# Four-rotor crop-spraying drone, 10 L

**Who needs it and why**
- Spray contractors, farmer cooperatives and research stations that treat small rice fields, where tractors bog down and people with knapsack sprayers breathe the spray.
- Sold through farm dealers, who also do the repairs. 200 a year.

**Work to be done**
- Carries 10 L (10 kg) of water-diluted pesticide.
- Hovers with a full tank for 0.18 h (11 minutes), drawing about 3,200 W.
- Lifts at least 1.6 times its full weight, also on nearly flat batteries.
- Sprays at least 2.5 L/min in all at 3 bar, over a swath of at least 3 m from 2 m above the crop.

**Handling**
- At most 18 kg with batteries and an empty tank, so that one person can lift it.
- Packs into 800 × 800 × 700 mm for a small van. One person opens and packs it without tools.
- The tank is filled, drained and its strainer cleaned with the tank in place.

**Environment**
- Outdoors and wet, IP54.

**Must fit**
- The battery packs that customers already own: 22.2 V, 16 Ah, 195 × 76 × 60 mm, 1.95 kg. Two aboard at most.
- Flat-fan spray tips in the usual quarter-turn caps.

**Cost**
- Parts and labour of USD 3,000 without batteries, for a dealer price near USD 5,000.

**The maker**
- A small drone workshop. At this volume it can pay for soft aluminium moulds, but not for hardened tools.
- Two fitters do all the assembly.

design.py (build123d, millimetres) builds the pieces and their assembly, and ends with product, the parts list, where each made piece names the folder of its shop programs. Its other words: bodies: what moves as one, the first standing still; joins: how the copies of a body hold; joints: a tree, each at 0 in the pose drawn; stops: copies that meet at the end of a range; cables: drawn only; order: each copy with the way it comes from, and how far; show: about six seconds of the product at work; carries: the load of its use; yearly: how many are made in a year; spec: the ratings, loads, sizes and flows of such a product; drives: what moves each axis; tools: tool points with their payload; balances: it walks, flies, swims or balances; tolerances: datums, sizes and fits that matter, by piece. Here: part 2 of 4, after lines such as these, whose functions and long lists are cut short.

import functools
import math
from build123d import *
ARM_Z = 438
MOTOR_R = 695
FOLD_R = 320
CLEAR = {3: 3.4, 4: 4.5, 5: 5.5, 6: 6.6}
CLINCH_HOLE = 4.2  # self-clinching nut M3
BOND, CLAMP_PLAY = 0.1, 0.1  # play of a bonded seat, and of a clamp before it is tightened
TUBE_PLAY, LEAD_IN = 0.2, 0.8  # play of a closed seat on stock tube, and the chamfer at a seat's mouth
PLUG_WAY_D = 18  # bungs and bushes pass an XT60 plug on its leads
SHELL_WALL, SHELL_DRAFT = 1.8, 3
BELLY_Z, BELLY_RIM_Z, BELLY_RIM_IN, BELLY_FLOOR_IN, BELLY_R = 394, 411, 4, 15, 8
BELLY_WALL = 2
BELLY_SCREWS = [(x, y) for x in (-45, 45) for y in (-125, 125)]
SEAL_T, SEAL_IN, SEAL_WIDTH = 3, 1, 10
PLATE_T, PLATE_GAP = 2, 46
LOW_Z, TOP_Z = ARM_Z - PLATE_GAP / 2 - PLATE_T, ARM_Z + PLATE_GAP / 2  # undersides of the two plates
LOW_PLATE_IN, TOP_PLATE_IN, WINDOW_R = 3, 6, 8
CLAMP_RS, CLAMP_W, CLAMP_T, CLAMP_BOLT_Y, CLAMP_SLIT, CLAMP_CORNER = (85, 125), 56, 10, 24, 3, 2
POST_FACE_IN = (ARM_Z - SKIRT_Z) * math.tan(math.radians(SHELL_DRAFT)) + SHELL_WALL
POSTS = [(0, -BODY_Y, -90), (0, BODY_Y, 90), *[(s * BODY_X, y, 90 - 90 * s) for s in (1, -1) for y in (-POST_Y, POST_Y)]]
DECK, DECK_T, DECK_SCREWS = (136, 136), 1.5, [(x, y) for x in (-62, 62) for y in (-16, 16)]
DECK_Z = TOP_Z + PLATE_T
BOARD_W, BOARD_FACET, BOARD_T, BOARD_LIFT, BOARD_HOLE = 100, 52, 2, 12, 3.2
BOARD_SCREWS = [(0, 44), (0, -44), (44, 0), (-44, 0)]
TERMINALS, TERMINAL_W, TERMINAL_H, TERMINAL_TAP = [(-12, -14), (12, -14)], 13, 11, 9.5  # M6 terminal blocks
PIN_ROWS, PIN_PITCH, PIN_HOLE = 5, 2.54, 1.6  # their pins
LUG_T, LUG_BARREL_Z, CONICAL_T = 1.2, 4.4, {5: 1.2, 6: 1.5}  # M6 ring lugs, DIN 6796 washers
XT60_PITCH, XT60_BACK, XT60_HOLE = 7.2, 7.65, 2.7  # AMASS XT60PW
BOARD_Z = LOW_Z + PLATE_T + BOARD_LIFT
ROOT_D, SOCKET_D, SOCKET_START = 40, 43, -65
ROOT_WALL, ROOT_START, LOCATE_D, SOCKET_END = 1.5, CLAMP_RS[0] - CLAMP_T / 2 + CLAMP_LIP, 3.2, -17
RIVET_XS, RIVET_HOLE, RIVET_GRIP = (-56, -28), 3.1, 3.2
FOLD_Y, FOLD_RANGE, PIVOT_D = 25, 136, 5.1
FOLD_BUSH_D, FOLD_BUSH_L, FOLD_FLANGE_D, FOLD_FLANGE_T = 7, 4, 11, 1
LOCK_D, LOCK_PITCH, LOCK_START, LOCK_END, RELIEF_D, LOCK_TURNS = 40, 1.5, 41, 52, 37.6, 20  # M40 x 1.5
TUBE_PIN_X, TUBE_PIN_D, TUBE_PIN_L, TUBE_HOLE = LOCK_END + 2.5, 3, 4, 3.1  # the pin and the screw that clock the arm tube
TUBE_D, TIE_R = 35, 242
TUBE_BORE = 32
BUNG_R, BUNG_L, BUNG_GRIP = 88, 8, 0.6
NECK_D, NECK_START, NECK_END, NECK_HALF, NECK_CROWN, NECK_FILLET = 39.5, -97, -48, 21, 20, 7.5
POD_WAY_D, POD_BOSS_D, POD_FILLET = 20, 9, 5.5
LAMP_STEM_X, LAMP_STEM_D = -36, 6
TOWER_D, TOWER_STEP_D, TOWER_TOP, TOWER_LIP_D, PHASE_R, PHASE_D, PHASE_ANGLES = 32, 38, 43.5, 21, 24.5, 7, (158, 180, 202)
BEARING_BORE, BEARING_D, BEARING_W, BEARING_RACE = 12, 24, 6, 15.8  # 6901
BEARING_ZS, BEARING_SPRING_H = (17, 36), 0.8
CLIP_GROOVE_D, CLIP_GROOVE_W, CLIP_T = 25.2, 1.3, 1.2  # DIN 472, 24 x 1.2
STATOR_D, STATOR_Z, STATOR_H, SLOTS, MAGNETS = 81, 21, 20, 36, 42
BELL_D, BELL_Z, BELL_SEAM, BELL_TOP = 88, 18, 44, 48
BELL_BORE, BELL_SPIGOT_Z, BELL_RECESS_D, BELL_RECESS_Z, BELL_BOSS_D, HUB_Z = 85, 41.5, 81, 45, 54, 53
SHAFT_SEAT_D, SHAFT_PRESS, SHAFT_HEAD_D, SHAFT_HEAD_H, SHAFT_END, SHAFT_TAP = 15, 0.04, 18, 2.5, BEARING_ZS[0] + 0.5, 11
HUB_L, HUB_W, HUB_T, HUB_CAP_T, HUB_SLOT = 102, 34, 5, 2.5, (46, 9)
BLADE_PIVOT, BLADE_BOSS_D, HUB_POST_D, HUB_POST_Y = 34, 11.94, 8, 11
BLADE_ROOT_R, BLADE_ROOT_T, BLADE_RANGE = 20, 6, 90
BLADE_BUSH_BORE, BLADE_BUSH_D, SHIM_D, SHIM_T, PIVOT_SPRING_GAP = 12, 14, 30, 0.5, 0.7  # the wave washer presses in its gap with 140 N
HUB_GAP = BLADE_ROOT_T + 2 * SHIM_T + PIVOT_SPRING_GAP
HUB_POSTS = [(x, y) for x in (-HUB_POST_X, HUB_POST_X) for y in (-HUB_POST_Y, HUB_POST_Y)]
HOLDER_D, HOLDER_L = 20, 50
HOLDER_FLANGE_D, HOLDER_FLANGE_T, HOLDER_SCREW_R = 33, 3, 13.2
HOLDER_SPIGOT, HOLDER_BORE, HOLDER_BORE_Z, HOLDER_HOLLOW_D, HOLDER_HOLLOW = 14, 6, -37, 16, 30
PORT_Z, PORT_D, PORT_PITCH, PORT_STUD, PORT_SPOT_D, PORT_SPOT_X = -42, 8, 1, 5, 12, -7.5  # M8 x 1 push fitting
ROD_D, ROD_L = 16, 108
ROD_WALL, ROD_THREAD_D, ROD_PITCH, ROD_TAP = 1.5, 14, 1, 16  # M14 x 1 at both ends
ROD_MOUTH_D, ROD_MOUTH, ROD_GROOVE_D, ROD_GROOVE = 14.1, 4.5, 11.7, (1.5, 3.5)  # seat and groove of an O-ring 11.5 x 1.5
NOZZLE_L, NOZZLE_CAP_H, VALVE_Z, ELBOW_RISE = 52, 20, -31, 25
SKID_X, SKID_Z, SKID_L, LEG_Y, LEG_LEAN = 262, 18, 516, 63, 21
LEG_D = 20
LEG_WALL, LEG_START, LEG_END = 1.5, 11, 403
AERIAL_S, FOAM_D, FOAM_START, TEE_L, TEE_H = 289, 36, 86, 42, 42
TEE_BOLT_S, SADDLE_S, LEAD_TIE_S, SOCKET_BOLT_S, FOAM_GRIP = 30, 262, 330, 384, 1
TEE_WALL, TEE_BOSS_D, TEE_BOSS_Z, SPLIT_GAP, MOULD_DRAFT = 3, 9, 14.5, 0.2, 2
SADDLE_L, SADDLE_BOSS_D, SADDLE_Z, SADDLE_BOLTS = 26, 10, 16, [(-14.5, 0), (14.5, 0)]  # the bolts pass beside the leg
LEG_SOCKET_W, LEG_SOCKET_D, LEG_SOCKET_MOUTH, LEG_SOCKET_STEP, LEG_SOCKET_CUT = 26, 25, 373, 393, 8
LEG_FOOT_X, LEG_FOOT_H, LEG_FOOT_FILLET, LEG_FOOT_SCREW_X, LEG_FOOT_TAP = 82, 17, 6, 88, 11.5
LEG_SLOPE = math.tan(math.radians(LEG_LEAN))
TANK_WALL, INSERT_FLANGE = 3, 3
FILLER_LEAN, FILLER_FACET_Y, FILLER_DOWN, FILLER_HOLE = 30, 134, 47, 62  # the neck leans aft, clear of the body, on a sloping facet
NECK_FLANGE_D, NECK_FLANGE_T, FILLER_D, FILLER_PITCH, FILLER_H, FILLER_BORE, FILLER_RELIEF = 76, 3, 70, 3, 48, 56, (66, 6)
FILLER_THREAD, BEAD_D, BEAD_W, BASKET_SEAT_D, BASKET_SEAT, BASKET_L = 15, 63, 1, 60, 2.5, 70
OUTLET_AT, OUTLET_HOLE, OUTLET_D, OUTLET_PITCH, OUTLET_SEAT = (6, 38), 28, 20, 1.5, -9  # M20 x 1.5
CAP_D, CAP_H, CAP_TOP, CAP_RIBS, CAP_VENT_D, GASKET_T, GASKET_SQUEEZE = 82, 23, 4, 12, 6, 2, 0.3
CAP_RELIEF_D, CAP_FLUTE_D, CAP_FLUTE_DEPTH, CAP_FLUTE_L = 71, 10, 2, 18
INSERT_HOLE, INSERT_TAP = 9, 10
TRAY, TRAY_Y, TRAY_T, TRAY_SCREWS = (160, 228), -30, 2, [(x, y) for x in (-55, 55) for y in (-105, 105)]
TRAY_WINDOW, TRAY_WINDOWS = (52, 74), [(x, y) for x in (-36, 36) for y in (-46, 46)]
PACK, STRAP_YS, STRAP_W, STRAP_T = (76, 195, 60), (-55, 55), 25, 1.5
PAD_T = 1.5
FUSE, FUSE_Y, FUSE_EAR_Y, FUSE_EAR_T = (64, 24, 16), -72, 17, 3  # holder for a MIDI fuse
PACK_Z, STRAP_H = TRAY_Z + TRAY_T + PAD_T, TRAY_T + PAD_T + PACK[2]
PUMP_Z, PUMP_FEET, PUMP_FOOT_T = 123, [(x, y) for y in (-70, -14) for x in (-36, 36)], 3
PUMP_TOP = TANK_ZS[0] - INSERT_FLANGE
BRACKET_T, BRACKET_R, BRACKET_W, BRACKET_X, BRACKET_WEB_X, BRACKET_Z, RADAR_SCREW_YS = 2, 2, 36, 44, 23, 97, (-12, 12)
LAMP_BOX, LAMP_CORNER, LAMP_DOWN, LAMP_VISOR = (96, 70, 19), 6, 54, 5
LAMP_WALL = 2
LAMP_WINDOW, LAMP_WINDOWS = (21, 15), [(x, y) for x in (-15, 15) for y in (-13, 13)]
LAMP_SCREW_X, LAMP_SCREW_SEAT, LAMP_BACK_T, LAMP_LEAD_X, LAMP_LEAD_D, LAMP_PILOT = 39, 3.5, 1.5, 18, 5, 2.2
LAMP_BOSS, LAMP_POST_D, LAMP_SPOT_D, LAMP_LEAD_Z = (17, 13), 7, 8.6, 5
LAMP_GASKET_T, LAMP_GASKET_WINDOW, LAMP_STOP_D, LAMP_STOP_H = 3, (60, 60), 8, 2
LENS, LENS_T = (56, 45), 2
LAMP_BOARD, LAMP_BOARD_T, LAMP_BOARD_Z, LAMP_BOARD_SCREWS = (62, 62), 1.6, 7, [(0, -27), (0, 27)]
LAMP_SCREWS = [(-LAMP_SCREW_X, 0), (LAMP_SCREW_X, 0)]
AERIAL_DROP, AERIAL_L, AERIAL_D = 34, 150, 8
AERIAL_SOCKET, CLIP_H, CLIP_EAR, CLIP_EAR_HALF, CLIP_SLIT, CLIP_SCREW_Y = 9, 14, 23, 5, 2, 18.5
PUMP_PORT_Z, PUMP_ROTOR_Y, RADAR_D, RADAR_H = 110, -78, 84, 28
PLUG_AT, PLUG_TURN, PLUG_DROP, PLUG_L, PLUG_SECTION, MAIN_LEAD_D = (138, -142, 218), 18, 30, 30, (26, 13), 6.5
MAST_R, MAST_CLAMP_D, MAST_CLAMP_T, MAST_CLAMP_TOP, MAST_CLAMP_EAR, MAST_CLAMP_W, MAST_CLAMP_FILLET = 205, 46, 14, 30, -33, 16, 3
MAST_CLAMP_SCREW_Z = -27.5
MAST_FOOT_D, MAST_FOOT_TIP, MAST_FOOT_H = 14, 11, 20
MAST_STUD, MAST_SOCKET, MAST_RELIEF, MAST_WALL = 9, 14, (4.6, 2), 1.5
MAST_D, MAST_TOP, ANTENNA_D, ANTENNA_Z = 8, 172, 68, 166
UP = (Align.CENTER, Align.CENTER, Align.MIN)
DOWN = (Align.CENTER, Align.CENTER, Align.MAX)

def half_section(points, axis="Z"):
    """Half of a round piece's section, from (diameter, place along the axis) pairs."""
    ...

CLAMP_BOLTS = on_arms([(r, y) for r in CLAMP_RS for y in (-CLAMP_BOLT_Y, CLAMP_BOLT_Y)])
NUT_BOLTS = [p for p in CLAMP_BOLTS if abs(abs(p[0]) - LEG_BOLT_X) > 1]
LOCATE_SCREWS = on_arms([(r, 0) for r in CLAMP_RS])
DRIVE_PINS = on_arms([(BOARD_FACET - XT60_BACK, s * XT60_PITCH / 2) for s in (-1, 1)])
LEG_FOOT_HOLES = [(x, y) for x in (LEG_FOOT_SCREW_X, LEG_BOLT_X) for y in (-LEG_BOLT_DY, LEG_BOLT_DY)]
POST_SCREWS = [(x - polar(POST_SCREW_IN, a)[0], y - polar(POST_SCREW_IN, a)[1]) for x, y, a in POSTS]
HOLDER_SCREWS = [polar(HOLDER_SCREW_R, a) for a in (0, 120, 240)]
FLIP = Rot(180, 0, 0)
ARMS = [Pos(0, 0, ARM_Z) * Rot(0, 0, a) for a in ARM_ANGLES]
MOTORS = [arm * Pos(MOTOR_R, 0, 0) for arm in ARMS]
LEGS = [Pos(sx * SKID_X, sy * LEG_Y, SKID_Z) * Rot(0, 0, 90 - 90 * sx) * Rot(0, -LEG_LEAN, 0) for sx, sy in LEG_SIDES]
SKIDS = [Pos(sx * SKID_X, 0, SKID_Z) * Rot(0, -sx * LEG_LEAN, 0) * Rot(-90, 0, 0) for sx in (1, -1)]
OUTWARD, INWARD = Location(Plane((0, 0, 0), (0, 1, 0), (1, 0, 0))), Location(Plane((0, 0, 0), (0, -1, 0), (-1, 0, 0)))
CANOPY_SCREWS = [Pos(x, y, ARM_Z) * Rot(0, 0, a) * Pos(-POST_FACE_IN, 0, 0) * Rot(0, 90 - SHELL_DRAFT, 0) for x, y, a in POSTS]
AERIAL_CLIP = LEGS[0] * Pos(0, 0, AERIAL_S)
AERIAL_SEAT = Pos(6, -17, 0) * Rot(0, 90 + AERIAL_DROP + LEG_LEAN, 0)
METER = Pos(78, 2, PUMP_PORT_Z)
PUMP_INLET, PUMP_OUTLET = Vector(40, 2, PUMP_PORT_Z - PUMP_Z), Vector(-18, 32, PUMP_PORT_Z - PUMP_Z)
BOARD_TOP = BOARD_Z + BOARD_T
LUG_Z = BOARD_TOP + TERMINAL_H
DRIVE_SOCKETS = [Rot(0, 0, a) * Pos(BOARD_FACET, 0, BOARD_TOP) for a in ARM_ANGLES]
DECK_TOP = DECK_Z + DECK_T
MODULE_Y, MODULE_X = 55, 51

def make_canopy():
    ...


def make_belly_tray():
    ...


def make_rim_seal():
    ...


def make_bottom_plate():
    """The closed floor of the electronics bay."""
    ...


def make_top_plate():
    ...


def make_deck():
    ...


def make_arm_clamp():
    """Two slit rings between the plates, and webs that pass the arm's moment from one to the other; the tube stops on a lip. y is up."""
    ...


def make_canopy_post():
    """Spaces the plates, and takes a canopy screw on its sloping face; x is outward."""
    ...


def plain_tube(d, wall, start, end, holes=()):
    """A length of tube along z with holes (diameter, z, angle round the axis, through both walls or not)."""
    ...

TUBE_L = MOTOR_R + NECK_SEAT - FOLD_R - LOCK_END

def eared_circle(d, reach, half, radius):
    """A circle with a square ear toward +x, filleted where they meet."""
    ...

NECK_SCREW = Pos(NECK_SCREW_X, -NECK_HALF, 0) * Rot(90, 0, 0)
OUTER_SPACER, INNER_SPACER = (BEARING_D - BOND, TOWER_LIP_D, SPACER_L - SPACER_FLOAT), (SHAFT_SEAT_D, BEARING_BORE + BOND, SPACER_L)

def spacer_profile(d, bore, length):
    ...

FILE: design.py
def make_inner_spacer():
    with BuildPart() as spacer:
        revolve(half_section(spacer_profile(*INNER_SPACER)), Axis.Z)
    return spacer.part


def make_hub():
    """The posts carry the cap plate and stop the blades a quarter turn each way."""
    with BuildPart() as hub:
        with BuildSketch():
            SlotOverall(HUB_L, HUB_W)
        extrude(amount=HUB_T)
        for places, d, bore in ((HUB_POSTS, HUB_POST_D, CLEAR[3]), ([(-BLADE_PIVOT, 0), (BLADE_PIVOT, 0)], BLADE_BOSS_D, 5)):
            with Locations(*places):
                Cylinder(d / 2, HUB_T + HUB_GAP, align=UP)
                Hole(bore / 2)
        chamfer(hub.edges().group_by(Axis.Z)[-1].filter_by(lambda e: abs(e.radius - BLADE_BOSS_D / 2) < 0.01), LEAD_IN / 2)
        Hole(SHAFT_HEAD_D / 2)
    return hub.part


def make_hub_cap():
    with BuildPart() as cap:
        with BuildSketch():
            SlotOverall(HUB_L, HUB_W)
            SlotOverall(*HUB_SLOT, mode=Mode.SUBTRACT)
            for places, size in ((HUB_POSTS, 3), ([(-BLADE_PIVOT, 0), (BLADE_PIVOT, 0)], 5)):
                with Locations(*places):
                    Circle(CLEAR[size] / 2, mode=Mode.SUBTRACT)
        extrude(amount=HUB_CAP_T)
    return cap.part


# ---- Drop rods

def rod_spigot(shoulder, way):
    """From a shoulder outward: a land, the O-ring's groove and the thread that go into an end of the rod."""
    steps = [(ROD_THREAD_D, 0), (ROD_THREAD_D, ROD_GROOVE[0]), (ROD_GROOVE_D, ROD_GROOVE[0]), (ROD_GROOVE_D, ROD_GROOVE[1]), (ROD_THREAD_D, ROD_GROOVE[1]),
             (ROD_THREAD_D, HOLDER_SPIGOT - 0.7), (ROD_THREAD_D - 1.4, HOLDER_SPIGOT), (HOLDER_BORE, HOLDER_SPIGOT)]
    return [(d, shoulder + way * s) for d, s in steps]


ROD_END = [(ROD_D, 0), (ROD_MOUTH_D + 0.6, 0), (ROD_MOUTH_D, 0.8), (ROD_MOUTH_D, ROD_MOUTH), (ROD_THREAD_D, ROD_MOUTH), (ROD_THREAD_D, ROD_TAP), (ROD_D - 2 * ROD_WALL, ROD_TAP)]
ROD_PROFILE = ROD_END + [(d, ROD_L - s) for d, s in ROD_END[::-1]]
HOLDER_PROFILE = [(0, -HOLDER_HOLLOW), (HOLDER_HOLLOW_D, -HOLDER_HOLLOW), (HOLDER_HOLLOW_D, 0), (HOLDER_FLANGE_D, 0), (HOLDER_FLANGE_D, -HOLDER_FLANGE_T), (HOLDER_D, -HOLDER_FLANGE_T),
                  (HOLDER_D, 1.5 - HOLDER_L), (HOLDER_D - 3, -HOLDER_L), *rod_spigot(-HOLDER_L, -1), (HOLDER_BORE, HOLDER_BORE_Z), (0, HOLDER_BORE_Z)]


def make_rod_holder():
    with BuildPart() as holder:
        revolve(half_section(HOLDER_PROFILE), Axis.Z)
        with Locations(*HOLDER_SCREWS):
            Hole(CLEAR[3] / 2, HOLDER_FLANGE_T)
        with Locations(Pos(PORT_SPOT_X, 0, PORT_Z) * INWARD):
            Cylinder(PORT_SPOT_D / 2, HOLDER_D, align=UP, mode=Mode.SUBTRACT)
            CounterBoreHole((PORT_D - PORT_PITCH) / 2, PORT_D / 2, PORT_STUD + 1.5 * PORT_PITCH, PORT_STUD + 3 * PORT_PITCH)
    return holder.part


def make_drop_rod():
    with BuildPart() as rod:
        revolve(half_section(ROD_PROFILE), Axis.Z)
    return rod.part


# ---- Landing gear

LEG_HOLES = [(CLEAR[3], TEE_BOLT_S, 0, True), (CLEAR[3], SOCKET_BOLT_S, 90, True)]
SKID_HOLES = [(CLEAR[3], y, 0, True) for y in (-LEG_Y, LEG_Y)]
FOAM_L = SKID_L / 2 - FOAM_START
LEG_LEANT = Pos(SKID_X, 0, SKID_Z) * Rot(0, -LEG_LEAN, 0)
LEG_SOCKET_ORIGIN = Pos(LEG_FOOT_X, 0, LOW_Z)
LEG_SOCKET_AXIS = LEG_SOCKET_ORIGIN.inverse() * LEG_LEANT


def make_leg():
    return plain_tube(LEG_D, LEG_WALL, LEG_START, LEG_END, LEG_HOLES)


def make_skid():
    return plain_tube(LEG_D, LEG_WALL, -SKID_L / 2, SKID_L / 2, SKID_HOLES)


def make_skid_sleeve():
    return plain_tube(FOAM_D, (FOAM_D - LEG_D + FOAM_GRIP) / 2, 0, FOAM_L)


def leg_socket_outline():
    """Seen along the skid: a foot on the plate and a boss along the leg."""
    inner, outer = [(LEG_SOCKET_AXIS * Pos(s * LEG_SOCKET_W / 2, 0, LEG_SOCKET_MOUTH)).position for s in (-1, 1)]
    knee = (inner.X + (inner.Z + LEG_FOOT_H) * LEG_SLOPE, -LEG_FOOT_H)
    with BuildSketch() as outline:
        Polygon((0, 0), (0, -LEG_FOOT_H), knee, (inner.X, inner.Z), (outer.X, outer.Z), (outer.X + outer.Z * LEG_SLOPE, 0), align=None)
        fillet(outline.vertices().sort_by_distance((*knee, 0))[0], LEG_FOOT_FILLET)
    return outline.sketch


def make_leg_socket():
    with BuildPart() as socket:
        extrude(Plane.XZ * leg_socket_outline(), LEG_SOCKET_W / 2, both=True)
        with BuildSketch(Plane(LEG_SOCKET_AXIS * Pos(0, 0, LEG_SOCKET_MOUTH))):
            Rectangle(LEG_SOCKET_W + 2 * LEG_SOCKET_CUT, 2 * LEG_SOCKET_W)
            Circle(LEG_SOCKET_D / 2, mode=Mode.SUBTRACT)
        extrude(amount=LEG_SOCKET_STEP - LEG_SOCKET_MOUTH, mode=Mode.SUBTRACT)
        with Locations(LEG_SOCKET_AXIS * Pos(0, 0, LEG_SOCKET_MOUTH) * FLIP):
            CounterSinkHole((LEG_D + TUBE_PLAY) / 2, (LEG_D + TUBE_PLAY) / 2 + LEAD_IN, LEG_END - LEG_SOCKET_MOUTH, 90)
        with Locations(LEG_SOCKET_AXIS * Pos(0, 0, SOCKET_BOLT_S) * Rot(90, 0, 0)):
            Hole(CLEAR[3] / 2)
        with Locations(*[(x - LEG_FOOT_X, y, 0) for x, y in LEG_FOOT_HOLES]):
            Hole(4 / 2, LEG_FOOT_TAP)
    return socket.part


def half_pipe(start, end, plane):
    """The outside of half a clamp along the plane's normal, with draft on both ends."""
    r, lean = LEG_D / 2 + TEE_WALL, math.tan(math.radians(MOULD_DRAFT))
    with BuildPart() as pipe:
        with BuildSketch(plane.offset(start)):
            Circle(r)
        extrude(amount=end - start)
        with BuildSketch(Plane((0, 0, 0), plane.z_dir, plane.z_dir.cross(Vector(0, 0, 1)))):
            Polygon((start, SPLIT_GAP), (end, SPLIT_GAP), (end - 2 * r * lean, 2 * r), (start + 2 * r * lean, 2 * r), align=None)
        extrude(amount=2 * r, both=True, mode=Mode.INTERSECT)
    return pipe.part


def bolt_boss(d, height, bore):
    """A drafted boss on a half clamp, and the drafted pin that cores it."""
    lean = height * math.tan(math.radians(MOULD_DRAFT))
    return (half_section([(0, SPLIT_GAP), (d + 2 * lean, SPLIT_GAP), (d, height), (0, height)]), half_section([(0, 0), (bore + lean, 0), (bore, height), (0, height)]))


def make_tee_half():
    """The skid runs along x and the leg up y."""
    boss, pin = bolt_boss(TEE_BOSS_D, TEE_BOSS_Z, CLEAR[3])
    with BuildPart() as tee:
        add(half_pipe(-TEE_L / 2, TEE_L / 2, Plane.YZ))
        add(half_pipe(0, TEE_H, Plane.ZX))
        for y in (0, TEE_BOLT_S):
            revolve(Pos(0, y, 0) * boss, Axis((0, y, 0), (0, 0, 1)))
            revolve(Pos(0, y, 0) * pin, Axis((0, y, 0), (0, 0, 1)), mode=Mode.SUBTRACT)
        Cylinder(LEG_D / 2, 2 * TEE_L, rotation=(0, 90, 0), mode=Mode.SUBTRACT)
        Cylinder(LEG_D / 2, 2 * TEE_H, rotation=(-90, 0, 0), align=UP, mode=Mode.SUBTRACT)
    return tee.part


def make_tank_saddle():
    """Half of a clamp round the leg, which runs along y."""
    boss, pin = bolt_boss(SADDLE_BOSS_D, SADDLE_Z, CLEAR[4])
    with BuildPart() as saddle:
        add(half_pipe(-SADDLE_L / 2, SADDLE_L / 2, Plane.ZX))
        for x, y in SADDLE_BOLTS:
            revolve(Pos(x, y, 0) * boss, Axis((x, y, 0), (0, 0, 1)))
            revolve(Pos(x, y, 0) * pin, Axis((x, y, 0), (0, 0, 1)), mode=Mode.SUBTRACT)
        Cylinder(LEG_D / 2, 2 * SADDLE_L, rotation=(90, 0, 0), mode=Mode.SUBTRACT)
    return saddle.part


# ---- On the tank

FILLER_RELIEF_Z = FILLER_H - FILLER_THREAD
FILLER_PROFILE = [(FILLER_BORE, -TANK_WALL), (FILLER_HOLE - 0.4, -TANK_WALL), (FILLER_HOLE - 0.4, 0), (NECK_FLANGE_D, 0), (NECK_FLANGE_D, NECK_FLANGE_T), (FILLER_RELIEF[0], NECK_FLANGE_T),
                  (FILLER_RELIEF[0], FILLER_RELIEF_Z), (FILLER_D, FILLER_RELIEF_Z), (FILLER_D, FILLER_H - 3), (BEAD_D + BEAD_W, FILLER_H), (BEAD_D - BEAD_W, FILLER_H),
                  (BASKET_SEAT_D, FILLER_H - 1), (BASKET_SEAT_D, FILLER_H - BASKET_SEAT), (FILLER_BORE, FILLER_H - BASKET_SEAT)]
CAP_SEAT = FILLER_H + GASKET_T - GASKET_SQUEEZE
CAP_MOUTH, CAP_FLUTE_Z = CAP_SEAT + CAP_TOP - CAP_H, CAP_SEAT + CAP_TOP - CAP_FLUTE_L
CAP_PROFILE = [(CAP_VENT_D, CAP_SEAT), (CAP_RELIEF_D, CAP_SEAT), (CAP_RELIEF_D, CAP_SEAT - FILLER_RELIEF[1]), (FILLER_D, CAP_SEAT - FILLER_RELIEF[1]), (FILLER_D, CAP_MOUTH), (CAP_D, CAP_MOUTH),
               (CAP_D, CAP_SEAT + CAP_TOP - 2), (CAP_D - 4, CAP_SEAT + CAP_TOP), (CAP_VENT_D, CAP_SEAT + CAP_TOP)]


def make_filler_neck():
    with BuildPart() as neck:
        revolve(half_section(FILLER_PROFILE), Axis.Z)
    return neck.part


def make_filler_cap():
    with BuildPart() as cap:
        revolve(half_section(CAP_PROFILE), Axis.Z)
        with BuildSketch(Plane.XY.offset(CAP_FLUTE_Z)):
            with PolarLocations((CAP_D + CAP_FLUTE_D) / 2 - CAP_FLUTE_DEPTH, CAP_RIBS):
                Circle(CAP_FLUTE_D / 2)
        extrude(amount=CAP_H, mode=Mode.SUBTRACT)
    return cap.part


def make_cap_gasket():
    return plain_tube(CAP_RELIEF_D - 1, (CAP_RELIEF_D - 1 - FILLER_BORE + 2) / 2, 0, GASKET_T)


def make_battery_tray():
    with BuildPart() as tray:
        with BuildSketch():
            RectangleRounded(*TRAY, WINDOW_R)
            with Locations(*TRAY_WINDOWS):
                RectangleRounded(*TRAY_WINDOW, WINDOW_R, mode=Mode.SUBTRACT)
            with Locations(*[(s * TRAY[0] / 2, y) for s in (-1, 1) for y in STRAP_YS]):  # the straps lie in notches
                RectangleRounded(TRAY[0] - 2 * PACK[0], STRAP_W + 4, 1, mode=Mode.SUBTRACT)
            with Locations(*TRAY_SCREWS):
                Circle(CLEAR[4] / 2, mode=Mode.SUBTRACT)
        extrude(amount=TRAY_T)
    return tray.part


def make_battery_pad():
    """Keeps the soft packs off the tray's metal, and from sliding."""
    with BuildPart() as pad:
        with BuildSketch():
            RectangleRounded(2 * PACK[0] - 2, PACK[1], WINDOW_R)
            with Locations(*TRAY_WINDOWS):
                RectangleRounded(*TRAY_WINDOW, WINDOW_R, mode=Mode.SUBTRACT)
        extrude(amount=PAD_T)
    return pad.part


BRACKET_H = PUMP_TOP - PUMP_FOOT_T - BRACKET_Z


def make_radar_bracket():
    """A hat of sheet round the pump's motor."""
    with BuildPart() as bracket:
        with BuildSketch(Plane.XZ):
            with BuildLine():
                half = [(BRACKET_WEB_X, BRACKET_T / 2), (BRACKET_WEB_X, BRACKET_H - BRACKET_T / 2), (BRACKET_X, BRACKET_H - BRACKET_T / 2)]
                FilletPolyline(*[(-x, z) for x, z in half[::-1]], *half, radius=BRACKET_R + BRACKET_T / 2)
            trace(line_width=BRACKET_T)
        extrude(amount=BRACKET_W / 2, both=True)
        with Locations(*[(x, 0, BRACKET_H) for x, _ in PUMP_FEET[:2]]):
            Hole(CLEAR[4] / 2, BRACKET_T)
        with Locations(*[(0, y, BRACKET_T) for y in RADAR_SCREW_YS]):
            Hole(CLINCH_HOLE / 2, BRACKET_T)
    return bracket.part


LAMP_LEAD = Pos(LAMP_LEAD_X, -LAMP_BOX[1] / 2, LAMP_LEAD_Z) * Rot(90, 0, 0)


def make_lamp_box():
    """Open at the back; z is outward from the tank."""
    with BuildPart() as box:
        with BuildSketch():
            RectangleRounded(*LAMP_BOX[:2], LAMP_CORNER)
        extrude(amount=LAMP_BOX[2])
        fillet(box.edges().group_by(Axis.Z)[-1], LAMP_WALL * 1.5)
        with Locations((0, (LAMP_BOX[1] - LAMP_WALL) / 2, 0)):  # the visor over the windows
            Box(LAMP_BOX[0] - 2 * LAMP_CORNER, LAMP_WALL, LAMP_BOX[2] + LAMP_VISOR, align=UP)
        with BuildSketch():
            RectangleRounded(LAMP_BOX[0] - 2 * LAMP_WALL, LAMP_BOX[1] - 2 * LAMP_WALL, LAMP_CORNER - LAMP_WALL)
            with Locations(*[(s * (LAMP_SCREW_X + 2), 0) for s in (-1, 1)]):
                SlotOverall(*LAMP_BOSS, mode=Mode.SUBTRACT)
        extrude(amount=LAMP_BOX[2] - LAMP_WALL, mode=Mode.SUBTRACT)
        with Locations(*[(x, y, LAMP_BOARD_Z + LAMP_BOARD_T) for x, y in LAMP_BOARD_SCREWS]):
            Cylinder(LAMP_POST_D / 2, LAMP_BOX[2] - LAMP_WALL - LAMP_BOARD_Z - LAMP_BOARD_T, align=UP)
            Cylinder(LAMP_PILOT / 2, LAMP_BOX[2] - LAMP_WALL - LAMP_BOARD_Z - LAMP_BOARD_T, align=UP, mode=Mode.SUBTRACT)
        with BuildSketch(Plane.XY.offset(LAMP_BOX[2])):
            with Locations(*LAMP_WINDOWS):
                RectangleRounded(*LAMP_WINDOW, 2)
        extrude(amount=-LAMP_WALL, mode=Mode.SUBTRACT)
        with Locations(*LAMP_SCREWS):  # these seat on the back plate and set the gasket's squeeze
            Cylinder(LAMP_STOP_D / 2, LAMP_STOP_H, align=DOWN)
        with Locations(*[(x, y, LAMP_BOX[2]) for x, y in LAMP_SCREWS]):
            CounterBoreHole(CLEAR[4] / 2, LAMP_SPOT_D / 2, LAMP_BOX[2] - LAMP_SCREW_SEAT)
        with Locations(LAMP_LEAD):
            Hole(LAMP_LEAD_D / 2, 2 * LAMP_WALL)
    return box.part


def make_lamp_back():
    with BuildPart() as back:
        with BuildSketch():
            RectangleRounded(*LAMP_BOX[:2], LAMP_CORNER)
            with Locations(*LAMP_SCREWS):
                Circle(CLEAR[4] / 2, mode=Mode.SUBTRACT)
        extrude(amount=LAMP_BACK_T)
    return back.part


def make_lamp_gasket():
    with BuildPart() as gasket:
        with BuildSketch():
            RectangleRounded(*LAMP_BOX[:2], LAMP_CORNER)
            RectangleRounded(*LAMP_GASKET_WINDOW, LAMP_CORNER, mode=Mode.SUBTRACT)
            with Locations(*LAMP_SCREWS):
                Circle(LAMP_STOP_D / 2 + 0.3, mode=Mode.SUBTRACT)
        extrude(amount=LAMP_GASKET_T)
    return gasket.part


def make_lamp_window():
    with BuildPart() as window:
        with BuildSketch():
            RectangleRounded(*LENS, 3)
        extrude(amount=LENS_T)
    return window.part


def make_lamp_board():
    with BuildPart() as board:
        with BuildSketch():
            Rectangle(*LAMP_BOARD)
            with Locations(*LAMP_BOARD_SCREWS):
                Circle(BOARD_HOLE / 2, mode=Mode.SUBTRACT)
        extrude(amount=LAMP_BOARD_T)
    return board.part


BOARD_CUT = BOARD_FACET * math.sqrt(2) - BOARD_W / 2
BOARD_OUTLINE = [(sx * x, sy * y) for sx, sy, way in ((1, 1, 1), (-1, 1, -1), (-1, -1, 1), (1, -1, -1)) for x, y in ((BOARD_W / 2, BOARD_CUT), (BOARD_CUT, BOARD_W / 2))[::way]]


def make_power_board():
    with BuildPart() as board:
        with BuildSketch():
            Polygon(*BOARD_OUTLINE, align=None)
            for places, d in ((BOARD_SCREWS, BOARD_HOLE), (DRIVE_PINS, XT60_HOLE)):
                with Locations(*places):
                    Circle(d / 2, mode=Mode.SUBTRACT)
            with Locations(*TERMINALS):
                with GridLocations(PIN_PITCH, PIN_PITCH, PIN_ROWS, PIN_ROWS):
                    Circle(PIN_HOLE / 2, mode=Mode.SUBTRACT)
        extrude(amount=BOARD_T)
    return board.part


def make_aerial_clip():
    """A slit ring on the leg with a socket for the whip; z runs up the leg."""
    with BuildPart() as clip:
        extrude(Rot(0, 0, 90) * eared_circle(LEG_D + 2 * TEE_WALL, CLIP_EAR, CLIP_EAR_HALF, 2), CLIP_H / 2, both=True)
        with BuildSketch():
            Rectangle(AERIAL_SEAT.position.X, -AERIAL_SEAT.position.Y, align=(Align.MIN, Align.MAX))
        extrude(amount=CLIP_H / 2, both=True)
        with Locations(AERIAL_SEAT):
            Cylinder(AERIAL_D / 2 + TEE_WALL, 2 * AERIAL_SOCKET)
            Cylinder(AERIAL_D / 2 + 0.15, 2 * AERIAL_SOCKET, align=UP, mode=Mode.SUBTRACT)
            Hole(AERIAL_D / 4)
        Hole(LEG_D / 2 + CLAMP_PLAY)
        Box(CLIP_SLIT, CLIP_EAR, CLIP_H, align=(Align.CENTER, Align.MIN, Align.CENTER), mode=Mode.SUBTRACT)
        with Locations(Pos(0, CLIP_SCREW_Y, 0) * OUTWARD):
            Hole(CLEAR[3] / 2)
    return clip.part


# ---- Mast

MAST_FOOT_PROFILE = [(0, -MAST_STUD), (5, -MAST_STUD), (6, 0.5 - MAST_STUD), (6, -MAST_RELIEF[1]), (MAST_RELIEF[0], -MAST_RELIEF[1]), (MAST_RELIEF[0], 0), (MAST_FOOT_D, 0), (MAST_FOOT_D, 5),
                     (MAST_FOOT_TIP, MAST_FOOT_H), (MAST_D + BOND, MAST_FOOT_H), (MAST_D + BOND, MAST_FOOT_H - MAST_SOCKET), (0, MAST_FOOT_H - MAST_SOCKET)]
MAST_START = MAST_CLAMP_TOP + MAST_FOOT_H - MAST_SOCKET


def mast_clamp_outline():
    with BuildSketch() as outline:
        Circle(MAST_CLAMP_D / 2)
        with Locations((0, (MAST_CLAMP_TOP + MAST_CLAMP_EAR) / 2)):
            Rectangle(MAST_CLAMP_W, MAST_CLAMP_TOP - MAST_CLAMP_EAR)
        fillet(outline.vertices().filter_by(lambda v: abs(v.X) < MAST_CLAMP_W and abs(v.Y) < MAST_CLAMP_D / 2), MAST_CLAMP_FILLET)
    return outline.sketch


def make_mast_clamp():
    """A slit ring on the root tube; y is up."""
    with BuildPart() as clamp:
        with BuildSketch():
            add(mast_clamp_outline())
            Circle((ROOT_D + CLAMP_PLAY) / 2, mode=Mode.SUBTRACT)
            Rectangle(CLAMP_SLIT, MAST_CLAMP_D, align=(Align.CENTER, Align.MAX), mode=Mode.SUBTRACT)
        extrude(amount=MAST_CLAMP_T / 2, both=True)
        with Locations(*[turn * Pos(0, 0, MAST_CLAMP_T / 2) for turn in (Location(), FLIP)]):
            Cone((ROOT_D + CLAMP_PLAY) / 2, (ROOT_D + CLAMP_PLAY) / 2 + LEAD_IN, LEAD_IN, align=DOWN, mode=Mode.SUBTRACT)
        with Locations(Pos(0, MAST_CLAMP_TOP, 0) * Rot(-90, 0, 0)):
            Hole(6 / 2, MAST_CLAMP_TOP / 2)
        with Locations(Pos(MAST_CLAMP_W / 2, MAST_CLAMP_SCREW_Z, 0) * OUTWARD):
            CounterBoreHole(3 / 2, CLEAR[3] / 2, MAST_CLAMP_W / 2, MAST_CLAMP_W)
    return clamp.part


def make_mast_foot():
    with BuildPart() as foot:
        revolve(half_section(MAST_FOOT_PROFILE), Axis.Z)
    return foot.part


def make_mast():
    return plain_tube(MAST_D, MAST_WALL, MAST_START, MAST_TOP)


# ---- Standard parts

CAP_HEADS = {3: (5.5, 3, 2.5), 4: (7, 4, 3), 5: (8.5, 5, 4), 6: (10, 6, 5)}  # ISO 4762: head, height, key
BUTTON_HEADS = {3: (5.7, 1.65, 2), 4: (7.6, 2.2, 2.5), 5: (9.5, 2.75, 3), 6: (10.5, 3.3, 4)}  # ISO 7380
LOCKNUTS = {3: (5.5, 2.4, 4), 4: (7, 3.2, 5), 5: (8, 4.7, 6.2), 6: (10, 5.2, 7)}  # ISO 10511: flats, hexagon, height


@functools.cache
def make_screw(d, length, button=False):
    head, height, key = (BUTTON_HEADS if button else CAP_HEADS)[d]
    crown = [(head, 0.15 * height), (0.85 * head, 0.55 * height), (0.6 * head, height)] if button else [(head, 0.9 * height), (0.9 * head, height)]
    with BuildPart() as screw:
        revolve(half_section([(0, -length), (0.77 * d, -length), (d, 0.12 * d - length), (d, 0), (head, 0), *crown, (0, height)]), Axis.Z)
        with BuildSketch(Plane.XY.offset(height)):
            RegularPolygon(key / 2, 6, major_radius=False)
        extrude(amount=-0.55 * height, mode=Mode.SUBTRACT)
    return screw.part

def make_tapping_screw():
    with BuildPart() as screw:
        revolve(half_section([(0, -9.5), (0.6, -9.5), (2.9, -7.2), (2.9, 0), (5.5, 0), (5.5, 1.4), (3.6, 2.4), (0, 2.4)]), Axis.Z)
    return screw.part


@functools.cache
def make_locknut(d):
    flats, hexagon, height = LOCKNUTS[d]
    with BuildPart() as nut:
        with BuildSketch():
            RegularPolygon(flats / 2, 6, major_radius=False)
        extrude(amount=hexagon)
        Cylinder(0.47 * flats, height, align=UP)
        Hole(d / 2)
    return nut.part


@functools.cache
def make_ring(bore, d, height):
    return plain_tube(d, (d - bore) / 2, 0, height)


def make_standoff(length):
    with BuildPart() as standoff:
        with BuildSketch():
            RegularPolygon(5.5 / 2, 6, major_radius=False)
            Circle(3 / 2, mode=Mode.SUBTRACT)
        extrude(amount=length)
    return standoff.part


def make_o_ring(bore, cord):
    with BuildPart() as ring:
        Torus((bore + cord) / 2, cord / 2)
    return ring.part


def make_circlip():
    with BuildPart() as clip:
        with BuildSketch():
            Circle(CLIP_GROOVE_D / 2)
            with Locations((0.4, 0)):
                Circle(TOWER_LIP_D / 2, mode=Mode.SUBTRACT)
            Rectangle(BEARING_D, 4, align=(Align.MIN, Align.CENTER), mode=Mode.SUBTRACT)
        extrude(amount=CLIP_T)
    return clip.part


def turned_unit(profile):
    with BuildPart() as unit:
        revolve(half_section(profile), Axis.Z)
    return unit.part


def make_clinch_nut():
    return turned_unit([(3, -0.9), (CLINCH_HOLE, -0.9), (CLINCH_HOLE, 0), (6.3, 0), (6.3, 1.5), (3, 1.5)])


def make_dowel(d, length):
    return turned_unit([(0, 0), (0.8 * d, 0), (d, 0.1 * d), (d, length - 0.1 * d), (0.8 * d, length), (0, length)])


def make_fold_bush():
    """Its flange lies on z = 0."""
    return turned_unit([(PIVOT_D, -FOLD_BUSH_L), (FOLD_BUSH_D - 0.6, -FOLD_BUSH_L), (FOLD_BUSH_D + 0.04, 0.5 - FOLD_BUSH_L), (FOLD_BUSH_D + 0.04, 0), (FOLD_FLANGE_D, 0),
                        (FOLD_FLANGE_D, FOLD_FLANGE_T / 2), (FOLD_FLANGE_D - 0.6, FOLD_FLANGE_T), (PIVOT_D, FOLD_FLANGE_T)])


def make_blade_bush():
    return plain_tube(BLADE_BUSH_D, (BLADE_BUSH_D - BLADE_BUSH_BORE) / 2, -BLADE_ROOT_T / 2, BLADE_ROOT_T / 2)


def make_rivet():
    dome = [(5.2, 0), (4.4, 0.9), (2.6, 1.55), (0, 1.8)]
    return turned_unit([*dome[::-1], (3, 0), (3, -RIVET_GRIP), *[(d, -RIVET_GRIP - z) for d, z in dome]])


def make_grommet(bore, hole, wall, lip):
    return turned_unit([(bore, -lip), (hole + 2 * lip, -lip), (hole + 2 * lip, 0), (hole, 0), (hole, wall), (hole + 2 * lip, wall), (hole + lip, wall + lip), (bore, wall + lip)])


def make_lead_bush():
    return turned_unit([(PLUG_WAY_D, -1.5), (POD_WAY_D + 5, -1.5), (POD_WAY_D + 5, 0), (POD_WAY_D + 0.3, 0), (POD_WAY_D + 0.3, 9), (POD_WAY_D - 0.5, 11), (PLUG_WAY_D, 11)])


def make_tube_bung():
    """Keeps water that enters at the hinge out of the electronics bay."""
    d = ROOT_D - 2 * ROOT_WALL + BUNG_GRIP
    return turned_unit([(PLUG_WAY_D, 0), (d - 3, 0), (d, 2), (d, BUNG_L), (PLUG_WAY_D, BUNG_L)])


def make_skid_plug():
    bore = LEG_D - 2 * LEG_WALL
    return turned_unit([(0, 4), (20, 4), (24, 2.5), (24, 0), (bore + 0.1, 0), (bore + 0.1, -11), (bore - 2, -13), (bore - 4, -13), (bore - 4, 1), (0, 1)])


def make_insert():
    """A blind spin-weld boss with a brass M4 thread; its flange lies on z = 0."""
    body = INSERT_HOLE - 0.2
    return turned_unit([(0, -INSERT_TAP - 3), (body, -INSERT_TAP - 3), (body, 0), (16, 0), (16, INSERT_FLANGE - 1), (14, INSERT_FLANGE), (4, INSERT_FLANGE), (4, -INSERT_TAP - 1), (0, -INSERT_TAP - 1)])


def make_vent():
    return turned_unit([(2, -CAP_TOP - 2), (CAP_VENT_D - 1, -CAP_TOP - 2), (CAP_VENT_D + 1.5, -CAP_TOP), (CAP_VENT_D, -CAP_TOP), (CAP_VENT_D, 0), (16, 0), (14, 3), (2, 4)])


# ---- Bought units

def make_arm_tube():
    """Along x from the fold; the notch for the hinge's pin and the hole for the pod's screw keep the motor upright."""
    with BuildPart() as tube:
        with BuildSketch(Plane.YZ.offset(LOCK_END)):
            Circle(TUBE_D / 2)
            Circle(TUBE_BORE / 2, mode=Mode.SUBTRACT)
        extrude(amount=TUBE_L)
        with BuildSketch():
            with Locations((LOCK_END, 0)):
                SlotCenterToCenter(2 * (TUBE_PIN_X - LOCK_END) + 0.4, TUBE_HOLE)
        extrude(amount=TUBE_D, mode=Mode.SUBTRACT)
        with Locations(Pos(MOTOR_R - FOLD_R, 0, 0) * NECK_SCREW):
            Hole(TUBE_HOLE / 2, NECK_HALF / 2)
    return tube.part


def make_stator():
    """Laminations on a spoked hub, with a coil on each tooth."""
    with BuildPart() as stator:
        with BuildSketch(Plane.XY.offset(STATOR_Z)):
            Circle(30)
            Circle(27.5, mode=Mode.SUBTRACT)
            with PolarLocations(0, 6, 30):
                Rectangle(28, 3, align=(Align.MIN, Align.CENTER))
            with PolarLocations(0, SLOTS):
                Polygon((29, -1), (38.8, -1), (39.3, -2.7), (STATOR_D / 2 - 0.1, -2.7), (STATOR_D / 2 - 0.1, 2.7), (39.3, 2.7), (38.8, 1), (29, 1), align=None)
            Circle(TOWER_STEP_D / 2)
            Circle((TOWER_D + BOND) / 2, mode=Mode.SUBTRACT)
        extrude(amount=STATOR_H)
        with Locations((0, 0, STATOR_Z + STATOR_H / 2)):
            with PolarLocations(34.5, SLOTS):
                Box(7.5, 5, STATOR_H + 5)
    return stator.part


def make_magnet_ring():
    with BuildPart() as ring:
        add(plain_tube(BELL_D, (BELL_D - BELL_BORE) / 2, BELL_Z, BELL_SEAM))
        with Locations((0, 0, STATOR_Z)):
            with PolarLocations(STATOR_D / 2 + 0.4, MAGNETS):
                Box(1.8, 5, STATOR_H, align=(Align.MIN, Align.CENTER, Align.MIN))
    return ring.part


def make_case(length, width, height, radius=3):
    """The closed case of an electronic module."""
    with BuildPart() as case:
        with BuildSketch():
            RectangleRounded(length, width, radius)
        extrude(amount=height)
        chamfer(case.edges().group_by(Axis.Z)[-1], 1)
    return case.part


def make_lamp(length, width, stem_x, stem):
    """A potted lamp that hangs under z = 0, with a stem for its lead."""
    with BuildPart() as lamp:
        with BuildSketch():
            RectangleRounded(length, width, 5)
        extrude(amount=-8)
        fillet(lamp.edges().group_by(Axis.Z)[0], 3)
        with Locations((stem_x, 0, 0)):
            Cylinder(LAMP_STEM_D / 2 - BOND, stem, align=UP)
    return lamp.part


def make_nozzle_body():
    with BuildPart() as body:
        revolve(half_section([*rod_spigot(0, 1)[::-1], (18, 0), (18, -7), (16, -9), (16, VALVE_Z + 12), (19, VALVE_Z + 9), (19, VALVE_Z - 12), (16, VALVE_Z - 14),
                              (16, -NOZZLE_L - 12), (10, -NOZZLE_L - 12), (10, -NOZZLE_L + 6), (6, -NOZZLE_L + 6)]), Axis.Z)
        revolve(Pos(0, 0, VALVE_Z) * half_section([(0, 5), (18, 5), (18, 10), (27, 12), (27, 25), (17, 28), (15, 38), (0, 38)], "X"), Axis((0, 0, VALVE_Z), (1, 0, 0)))
        with Locations(Pos(13, 0, VALVE_Z) * OUTWARD):
            with PolarLocations(13.5, 8):
                Box(3, 2.5, 11, align=UP)
    return body.part


def make_nozzle_cap():
    with BuildPart() as cap:
        revolve(half_section([(16, 0), (25, 0), (25, -12), (19, -NOZZLE_CAP_H), (10, -NOZZLE_CAP_H), (10, -14), (16, -14)]), Axis.Z)
        with PolarLocations(13.5, 2, 35):
            Box(5, 3, 12, align=DOWN)
    return cap.part


def make_nozzle_tip():
    with BuildPart() as tip:
        revolve(half_section([(4, -12), (15, -12), (15, -14), (9.8, -14), (9.8, -22), (7, -24), (1, -24), (1, -21.5), (4, -20)]), Axis.Z)
        with Locations((0, 0, -24)):
            Box(12, 1.4, 1.4, rotation=(45, 0, 0), mode=Mode.SUBTRACT)
    return tip.part


def make_nozzle_strainer():
    return turned_unit([(7, -12), (9.8, -12), (9.8, -10), (8, -10), (8, 4), (7, 4)])


ELBOW_MOUTH = Pos(10, 0, 0) * Rot(0, -ELBOW_RISE, 0) * Pos(30, 0, 0)


def make_hose_elbow():
    with BuildPart() as elbow:
        revolve(half_section([(0, -PORT_STUD), (PORT_D, -PORT_STUD), (PORT_D, 0), (11.5, 0), (11.5, 4), (10, 4), (10, 12), (0, 12)], "X"), Axis.X)
        revolve(ELBOW_MOUTH * half_section([(0, -32), (9, -32), (12, -22), (12, -4), (10, -4), (10, -2), (13, -2), (13, 0), (8.1, 0), (8.1, -14), (3, -14), (3, -30), (0, -30)], "X"), Axis.X.located(ELBOW_MOUTH))
        with Locations(Pos(-PORT_STUD, 0, 0) * OUTWARD):
            Cylinder(2, PORT_STUD + 13, align=UP, mode=Mode.SUBTRACT)
    return elbow.part


HOSE_D, FEED_D = 8, 12
TIE_HOSE_Z = -(ROOT_D + HOSE_D) / 2 - 0.5


def make_hose_tie():
    with BuildPart() as tie:
        with BuildSketch(Plane.YZ):
            Circle(ROOT_D / 2 + 1.1)
            with Locations((0, TIE_HOSE_Z)):
                Circle(HOSE_D / 2 + 1.6)
            with Locations((0, ROOT_D / 2 + 2)):
                Rectangle(6, 4)
            Circle(ROOT_D / 2, mode=Mode.SUBTRACT)
            with Locations((0, TIE_HOSE_Z)):
                Circle(HOSE_D / 2 + 0.6, mode=Mode.SUBTRACT)
        extrude(amount=2.3, both=True)
    return tie.part


LEAD_TIE_Y = -(LEG_D + MAIN_LEAD_D) / 2 - 0.5


def make_lead_tie():
    """Holds two main leads to a leg, so that a pull on the plug reaches neither the fuse nor the board."""
    with BuildPart() as tie:
        with BuildSketch():
            Circle(LEG_D / 2 + 1.1)
            with Locations((0, LEAD_TIE_Y)):
                SlotCenterToCenter(MAIN_LEAD_D + 0.5, MAIN_LEAD_D + 3.2)
            with Locations((0, LEG_D / 2 + 2)):
                Rectangle(6, 4)
            Circle(LEG_D / 2, mode=Mode.SUBTRACT)
            with Locations((0, LEAD_TIE_Y)):
                SlotCenterToCenter(MAIN_LEAD_D + 0.5, MAIN_LEAD_D + 1.2, mode=Mode.SUBTRACT)
        extrude(amount=2.3, both=True)
    return tie.part


def push_port(d, reach):
    return half_section([(0, 0), (d + 4, 0), (d + 6, reach - 8), (d + 6, reach - 3), (d + 3, reach - 3), (d + 3, reach), (d + 0.1, reach), (d + 0.1, reach - 10), (0, reach - 10)], "X")


TEE_REACH = 22


def make_hose_tee(stem):
    """The run lies along x and the stem along +y."""
    with BuildPart() as tee:
        for angle, d in ((0, HOSE_D), (180, HOSE_D), (90, stem)):
            revolve(Rot(0, 0, angle) * push_port(d, TEE_REACH), Axis.X.located(Rot(0, 0, angle)))
        Cylinder(3, 2 * TEE_REACH, rotation=(0, 90, 0), mode=Mode.SUBTRACT)
        Cylinder(2.8, TEE_REACH, rotation=(-90, 0, 0), align=UP, mode=Mode.SUBTRACT)
    return tee.part


METER_REACH = 30


def make_flow_meter():
    """Its stem plugs into the pump's inlet; the hose comes in from +y."""
    stem = METER.position.X - PUMP_INLET.X + 10
    with BuildPart() as meter:
        revolve(Rot(0, 0, 90) * push_port(FEED_D, METER_REACH), Axis.Y)
        Cylinder(14, 22)
        Cylinder(FEED_D / 2 + 0.06, stem, rotation=(0, -90, 0), align=UP)
        Cylinder(4, stem, rotation=(0, -90, 0), align=UP, mode=Mode.SUBTRACT)
        Cylinder(3.8, METER_REACH, rotation=(-90, 0, 0), align=UP, mode=Mode.SUBTRACT)
        Cylinder(10, 12, mode=Mode.SUBTRACT)
    return meter.part


OUTLET_DROP, OUTLET_REACH, STRAINER_SEAT = 27, 26, OUTLET_SEAT - GASKET_T + GASKET_SQUEEZE


def make_tank_outlet():
    return turned_unit([(OUTLET_D, TANK_WALL), (OUTLET_HOLE - 0.2, TANK_WALL), (OUTLET_HOLE - 0.2, 0), (38, 0), (38, -3), (30, -4), (30, OUTLET_SEAT), (OUTLET_D, OUTLET_SEAT)])


def make_outlet_strainer():
    """Unscrews from below to be cleaned, and to drain the tank; its elbow swivels."""
    with BuildPart() as strainer:
        revolve(half_section([(0, 33), (17, 33), (17, 1), (OUTLET_D, 0), (OUTLET_D, -OUTLET_DROP - 10), (0, -OUTLET_DROP - 10)]), Axis.Z)
        with BuildSketch(Plane.XY.offset(STRAINER_SEAT)):
            RegularPolygon(27 / 2, 6, major_radius=False, rotation=30)
        extrude(amount=-6)
        revolve(Pos(0, 0, -OUTLET_DROP) * Rot(0, 0, 90) * push_port(FEED_D, OUTLET_REACH), Axis((0, 0, -OUTLET_DROP), (0, 1, 0)))
        with Locations((0, 0, -OUTLET_DROP)):
            Cylinder(4, OUTLET_REACH, rotation=(-90, 0, 0), align=UP, mode=Mode.SUBTRACT)
        with Locations((0, 0, 31)):
            Cylinder(6.5, 37 + OUTLET_DROP, align=DOWN, mode=Mode.SUBTRACT)
        with Locations((0, 0, 16)):
            with PolarLocations(8, 6):
                Box(6, 4, 26, mode=Mode.SUBTRACT)
    return strainer.part


def make_filler_basket():
    """Hangs by its lip from z = 0."""
    d = FILLER_BORE - 1
    with BuildPart() as basket:
        revolve(half_section([(d - 3, 1.5), (BASKET_SEAT_D - 0.6, 1.5), (BASKET_SEAT_D - 0.6, 0), (d, 0), (d - 5, -BASKET_L), (0, -BASKET_L), (0, 1.5 - BASKET_L), (d - 8, 1.5 - BASKET_L)]), Axis.Z)
        with Locations((0, 0, -BASKET_L / 2)):
            with PolarLocations(d / 2, 6):
                Box(16, 18, BASKET_L - 12, mode=Mode.SUBTRACT)
    return basket.part


def make_pump():
    """Head, eccentric housing and motor stator on a foot plate; the origin is on the shaft."""
    with BuildPart() as pump:
        with BuildSketch(Plane.XZ.offset(-14)):
            RectangleRounded(54, 46, 9)
        extrude(amount=44)
        with Locations((0, PUMP_ROTOR_Y, 0)):
            Cylinder(19.5, 50, rotation=(-90, 0, 0), align=UP)
        with BuildSketch(Plane.XY.offset(PUMP_TOP - PUMP_Z)):
            with Locations(*{(0, y) for _, y in PUMP_FEET}):
                SlotCenterToCenter(2 * PUMP_FEET[1][0], 16)
            with Locations((0, PUMP_FEET[0][1])):
                Rectangle(24, 60, align=(Align.CENTER, Align.MIN))
            with Locations(*PUMP_FEET):
                Circle(CLEAR[4] / 2, mode=Mode.SUBTRACT)
        extrude(amount=-PUMP_FOOT_T)
        with Locations((0, PUMP_FEET[0][1], 17)):
            Box(14, 44, 5, align=(Align.CENTER, Align.MIN, Align.MIN))
        for mouth, way in ((PUMP_INLET, (1, 0, 0)), (PUMP_OUTLET, (0, 1, 0))):
            with Locations(Plane(mouth, z_dir=way)):
                Cylinder(FEED_D / 2 + 2, 20, align=DOWN)
                Cylinder(FEED_D / 2 + 0.05, 11, align=DOWN, mode=Mode.SUBTRACT)
        with Locations((0, PUMP_ROTOR_Y, 0)):
            Cylinder(2.55, 30, rotation=(-90, 0, 0), align=UP, mode=Mode.SUBTRACT)
    return pump.part


def make_pump_rotor():
    with BuildPart() as rotor:
        revolve(half_section([(0, -29), (5, -29), (5, 0), (9, 0), (9, 0.5), (38, 0.5), (38, 18), (30, 22), (0, 22)]), Axis.Z)
        with Locations((0, 0, 22)):
            with PolarLocations(10, 5):
                Hole(2.5, 3)
    return rotor.part


def make_radar():
    with BuildPart() as radar:
        revolve(half_section([(0, 0), (RADAR_D, 0), (RADAR_D, -7), (RADAR_D - 18, -19), (34, -RADAR_H), (0, -RADAR_H)]), Axis.Z)
        with Locations(*[Pos(0, y, -RADAR_H) * FLIP for y in RADAR_SCREW_YS]):
            CounterBoreHole(CLEAR[3] / 2, 3.5, RADAR_H - 7)
    return radar.part


def make_battery():
    with BuildPart() as pack:
        Box(*PACK, align=UP)
        fillet(pack.edges(), 5)
    return pack.part


def make_strap():
    with BuildPart() as strap:
        with BuildSketch(Plane.XZ):
            RectangleRounded(2 * PACK[0] + 2 * STRAP_T, STRAP_H + 2 * STRAP_T, 2.5)
            with Locations((PACK[0] / 2, STRAP_H / 2 + STRAP_T)):  # the buckle
                Rectangle(30, 3)
            Rectangle(2 * PACK[0], STRAP_H, mode=Mode.SUBTRACT)
        extrude(amount=STRAP_W / 2, both=True)
    return strap.part


def make_plug(length, width, height, nose=0, mouth=0):
    """Half of a keyed plug that lies along -x from its mating face, with a nose or a mouth."""
    with BuildPart() as plug:
        def keyed(inset):
            w, h, cut = width / 2 - inset, height / 2 - inset, height / 4
            return Plane.YZ * Face(Wire.make_polygon([(-w, -h), (w - cut, -h), (w, cut - h), (w, h - cut), (w - cut, h), (-w, h)]))
        extrude(keyed(0), length, dir=(-1, 0, 0))
        if nose:
            extrude(keyed(1.05), nose, dir=(1, 0, 0))
        if mouth:
            extrude(keyed(1), mouth, dir=(-1, 0, 0), mode=Mode.SUBTRACT)
    return plug.part


def make_fuse_holder():
    """Hangs under z = 0; the leads leave by a boot at each end."""
    with BuildPart() as holder:
        Box(FUSE[0] - 12, *FUSE[1:], align=DOWN)
        fillet(holder.edges().filter_by(Axis.Z), 4)
        with Locations((0, 0, -FUSE[2] / 2)):
            Cylinder(5.5, FUSE[0], rotation=(0, 90, 0))
        with BuildSketch():
            SlotCenterToCenter(2 * FUSE_EAR_Y, 10, rotation=90)
            with Locations((0, -FUSE_EAR_Y), (0, FUSE_EAR_Y)):
                Circle(CLEAR[3] / 2, mode=Mode.SUBTRACT)
        extrude(amount=-FUSE_EAR_T)
    return holder.part


def make_terminal():
    """A block with a blind thread: lug and screw clamp on metal, and not through the board."""
    with BuildPart() as terminal:
        Box(TERMINAL_W, TERMINAL_W, TERMINAL_H, align=UP)
        with GridLocations(PIN_PITCH, PIN_PITCH, PIN_ROWS, PIN_ROWS):
            Box(1, 1, BOARD_T + 1.5, align=DOWN)
        with Locations((0, 0, TERMINAL_H)):
            Hole(6 / 2, TERMINAL_TAP)
    return terminal.part


def make_ring_lug():
    with BuildPart() as lug:
        with BuildSketch():
            Circle(6)
            Rectangle(9, 12, align=(Align.CENTER, Align.MAX))
            Circle(6.4 / 2, mode=Mode.SUBTRACT)
        extrude(amount=LUG_T)
        with Locations(Pos(0, -10, LUG_BARREL_Z) * Rot(90, 0, 0)):
            Cylinder(4.3, 11, align=UP)
            Cylinder(3.3, 11, align=UP, mode=Mode.SUBTRACT)
    return lug.part


def make_antenna():
    return turned_unit([(MAST_D + BOND, -6), (12, -6), (14, 0), (46, 1), (ANTENNA_D - 4, 7), (ANTENNA_D, 11), (ANTENNA_D - 2, 15), (52, 20), (24, 22), (0, 22), (0, MAST_TOP - ANTENNA_Z), (MAST_D + BOND, MAST_TOP - ANTENNA_Z)])


def make_aerial():
    return turned_unit([(0, 0), (AERIAL_D + 0.2, 0), (AERIAL_D + 0.2, 12), (AERIAL_D + 3, 13), (AERIAL_D + 3, 40), (AERIAL_D, 46), (AERIAL_D - 1, AERIAL_L - 2), (4, AERIAL_L), (0, AERIAL_L)])


def at(points, z, turn=Location()):
    return [Pos(x, y, z) * turn for x, y in points]


def each(frames, *places):
    """The same places in each of the frames."""
    return [frame * place for frame in frames for place in places or [Location()]]


def copies(piece, places):
    return [place * piece for place in places]


ACROSS = Rot(90, 0, 0)
HUB_TOP = HUB_Z + HUB_T + HUB_GAP
PIVOTS = [(BLADE_PIVOT, 0), (-BLADE_PIVOT, 0)]
BEARING_PLACES = each(MOTORS, *[Pos(0, 0, z) for z in BEARING_ZS])
LEG_CLAMP_HALVES = (OUTWARD, INWARD)
TEE_BOLTS = each(LEGS, *[Pos(0, 0, s) * OUTWARD for s in (0, TEE_BOLT_S)])
SOCKET_BOLTS = each(LEGS, Pos(0, 0, SOCKET_BOLT_S) * ACROSS)
CLIP_BOLT = AERIAL_CLIP * Pos(0, CLIP_SCREW_Y, 0) * OUTWARD
SKID_ENDS = each(SKIDS, Location(), FLIP)

if __name__ == "__main__":
    assembly = Compound(children=[
        Pos(0, 0, LOW_Z) * make_bottom_plate(),  # Bottom plate-1
        Pos(0, 0, TOP_Z) * make_top_plate(),  # Top plate-1
        *copies(make_clinch_nut(), at(DECK_SCREWS, TOP_Z, FLIP)),  # Deck nut
        *copies(make_arm_clamp(), each(ARMS, Pos(sum(CLAMP_RS) / 2, 0, 0) * OUTWARD)),  # Arm clamp
        *copies(make_screw(4, 60), at(CLAMP_BOLTS, DECK_Z)),  # Clamp bolt
        *copies(make_locknut(4), at(NUT_BOLTS, LOW_Z, FLIP)),  # Clamp nut
        *copies(make_screw(3, 8), at(LOCATE_SCREWS, DECK_Z)),  # Locating screw, thread lock
        *copies(make_canopy_post(), [Pos(x, y, ARM_Z) * Rot(0, 0, a) * Pos(-POST_FACE_IN, 0, 0) for x, y, a in POSTS]),  # Canopy post
        *copies(make_screw(3, 8, True), at(POST_SCREWS, LOW_Z, FLIP) + at(POST_SCREWS, DECK_Z)),  # Post screw, thread lock
        *copies(make_standoff(BOARD_LIFT), at(BOARD_SCREWS, LOW_Z + PLATE_T)),  # Board standoff
        *copies(make_screw(3, 6, True), at(BOARD_SCREWS, LOW_Z, FLIP) + at(BOARD_SCREWS, BOARD_TOP)),  # Board screw, thread lock
        Pos(0, 0, BOARD_Z) * make_power_board(),  # Power board-1
        *copies(make_plug(9.5, 15.6, 8.2, nose=7), each(DRIVE_SOCKETS, Pos(0, 0, 4.1))),  # Drive socket
        *copies(make_plug(18, 15.6, 8.2, mouth=7), each(DRIVE_SOCKETS, Pos(0, 0, 4.1) * Rot(0, 180, 0))),  # Drive plug
        *copies(make_terminal(), at(TERMINALS, BOARD_TOP)),  # Main terminal
        *copies(make_ring_lug(), at(TERMINALS, LUG_Z)),  # Main lug
        *copies(make_ring(6.4, 14, CONICAL_T[6]), at(TERMINALS, LUG_Z + LUG_T)),  # Terminal washer
        *copies(make_screw(6, 10), at(TERMINALS, LUG_Z + LUG_T + CONICAL_T[6])),  # Terminal screw
        Pos(0, 0, DECK_Z) * make_deck(),  # Deck-1
        *copies(make_screw(3, 6), at(DECK_SCREWS, DECK_TOP)),  # Deck screw, thread lock
        Pos(0, 0, DECK_TOP) * make_case(73, 50, 15),  # Flight controller-1
        Pos(0, MODULE_Y, DECK_TOP) * make_case(44, 22, 12),  # Power module-1
        Pos(0, -MODULE_Y, DECK_TOP) * make_case(42, 22, 11),  # Receiver-1
        Pos(MODULE_X + 4, 0, DECK_TOP) * make_case(18, 22, 10),  # CAN hub-1
        Location() * make_canopy(),  # Canopy-1
        *copies(make_screw(3, 8, True), each(CANOPY_SCREWS, Pos(0, 0, SHELL_WALL + 0.5))),  # Canopy screw, nylon patch
        *copies(make_ring(3.2, 7, 0.5), each(CANOPY_SCREWS, Pos(0, 0, SHELL_WALL))),  # Canopy washer
        Pos(0, 0, LOW_Z - SEAL_T) * make_rim_seal(),  # Rim seal-1
        Location() * make_belly_tray(),  # Belly tray-1
        *copies(make_standoff(LOW_Z - BELLY_Z - BELLY_WALL), at(BELLY_SCREWS, BELLY_Z + BELLY_WALL)),  # Belly standoff
        *copies(make_screw(3, 8, True), at(BELLY_SCREWS, LOW_Z + PLATE_T) + at(BELLY_SCREWS, BELLY_Z - 0.5, FLIP)),  # Belly screw, nylon patch
        *copies(make_ring(3.2, 7, 0.5), at(BELLY_SCREWS, BELLY_Z, FLIP)),  # Belly washer
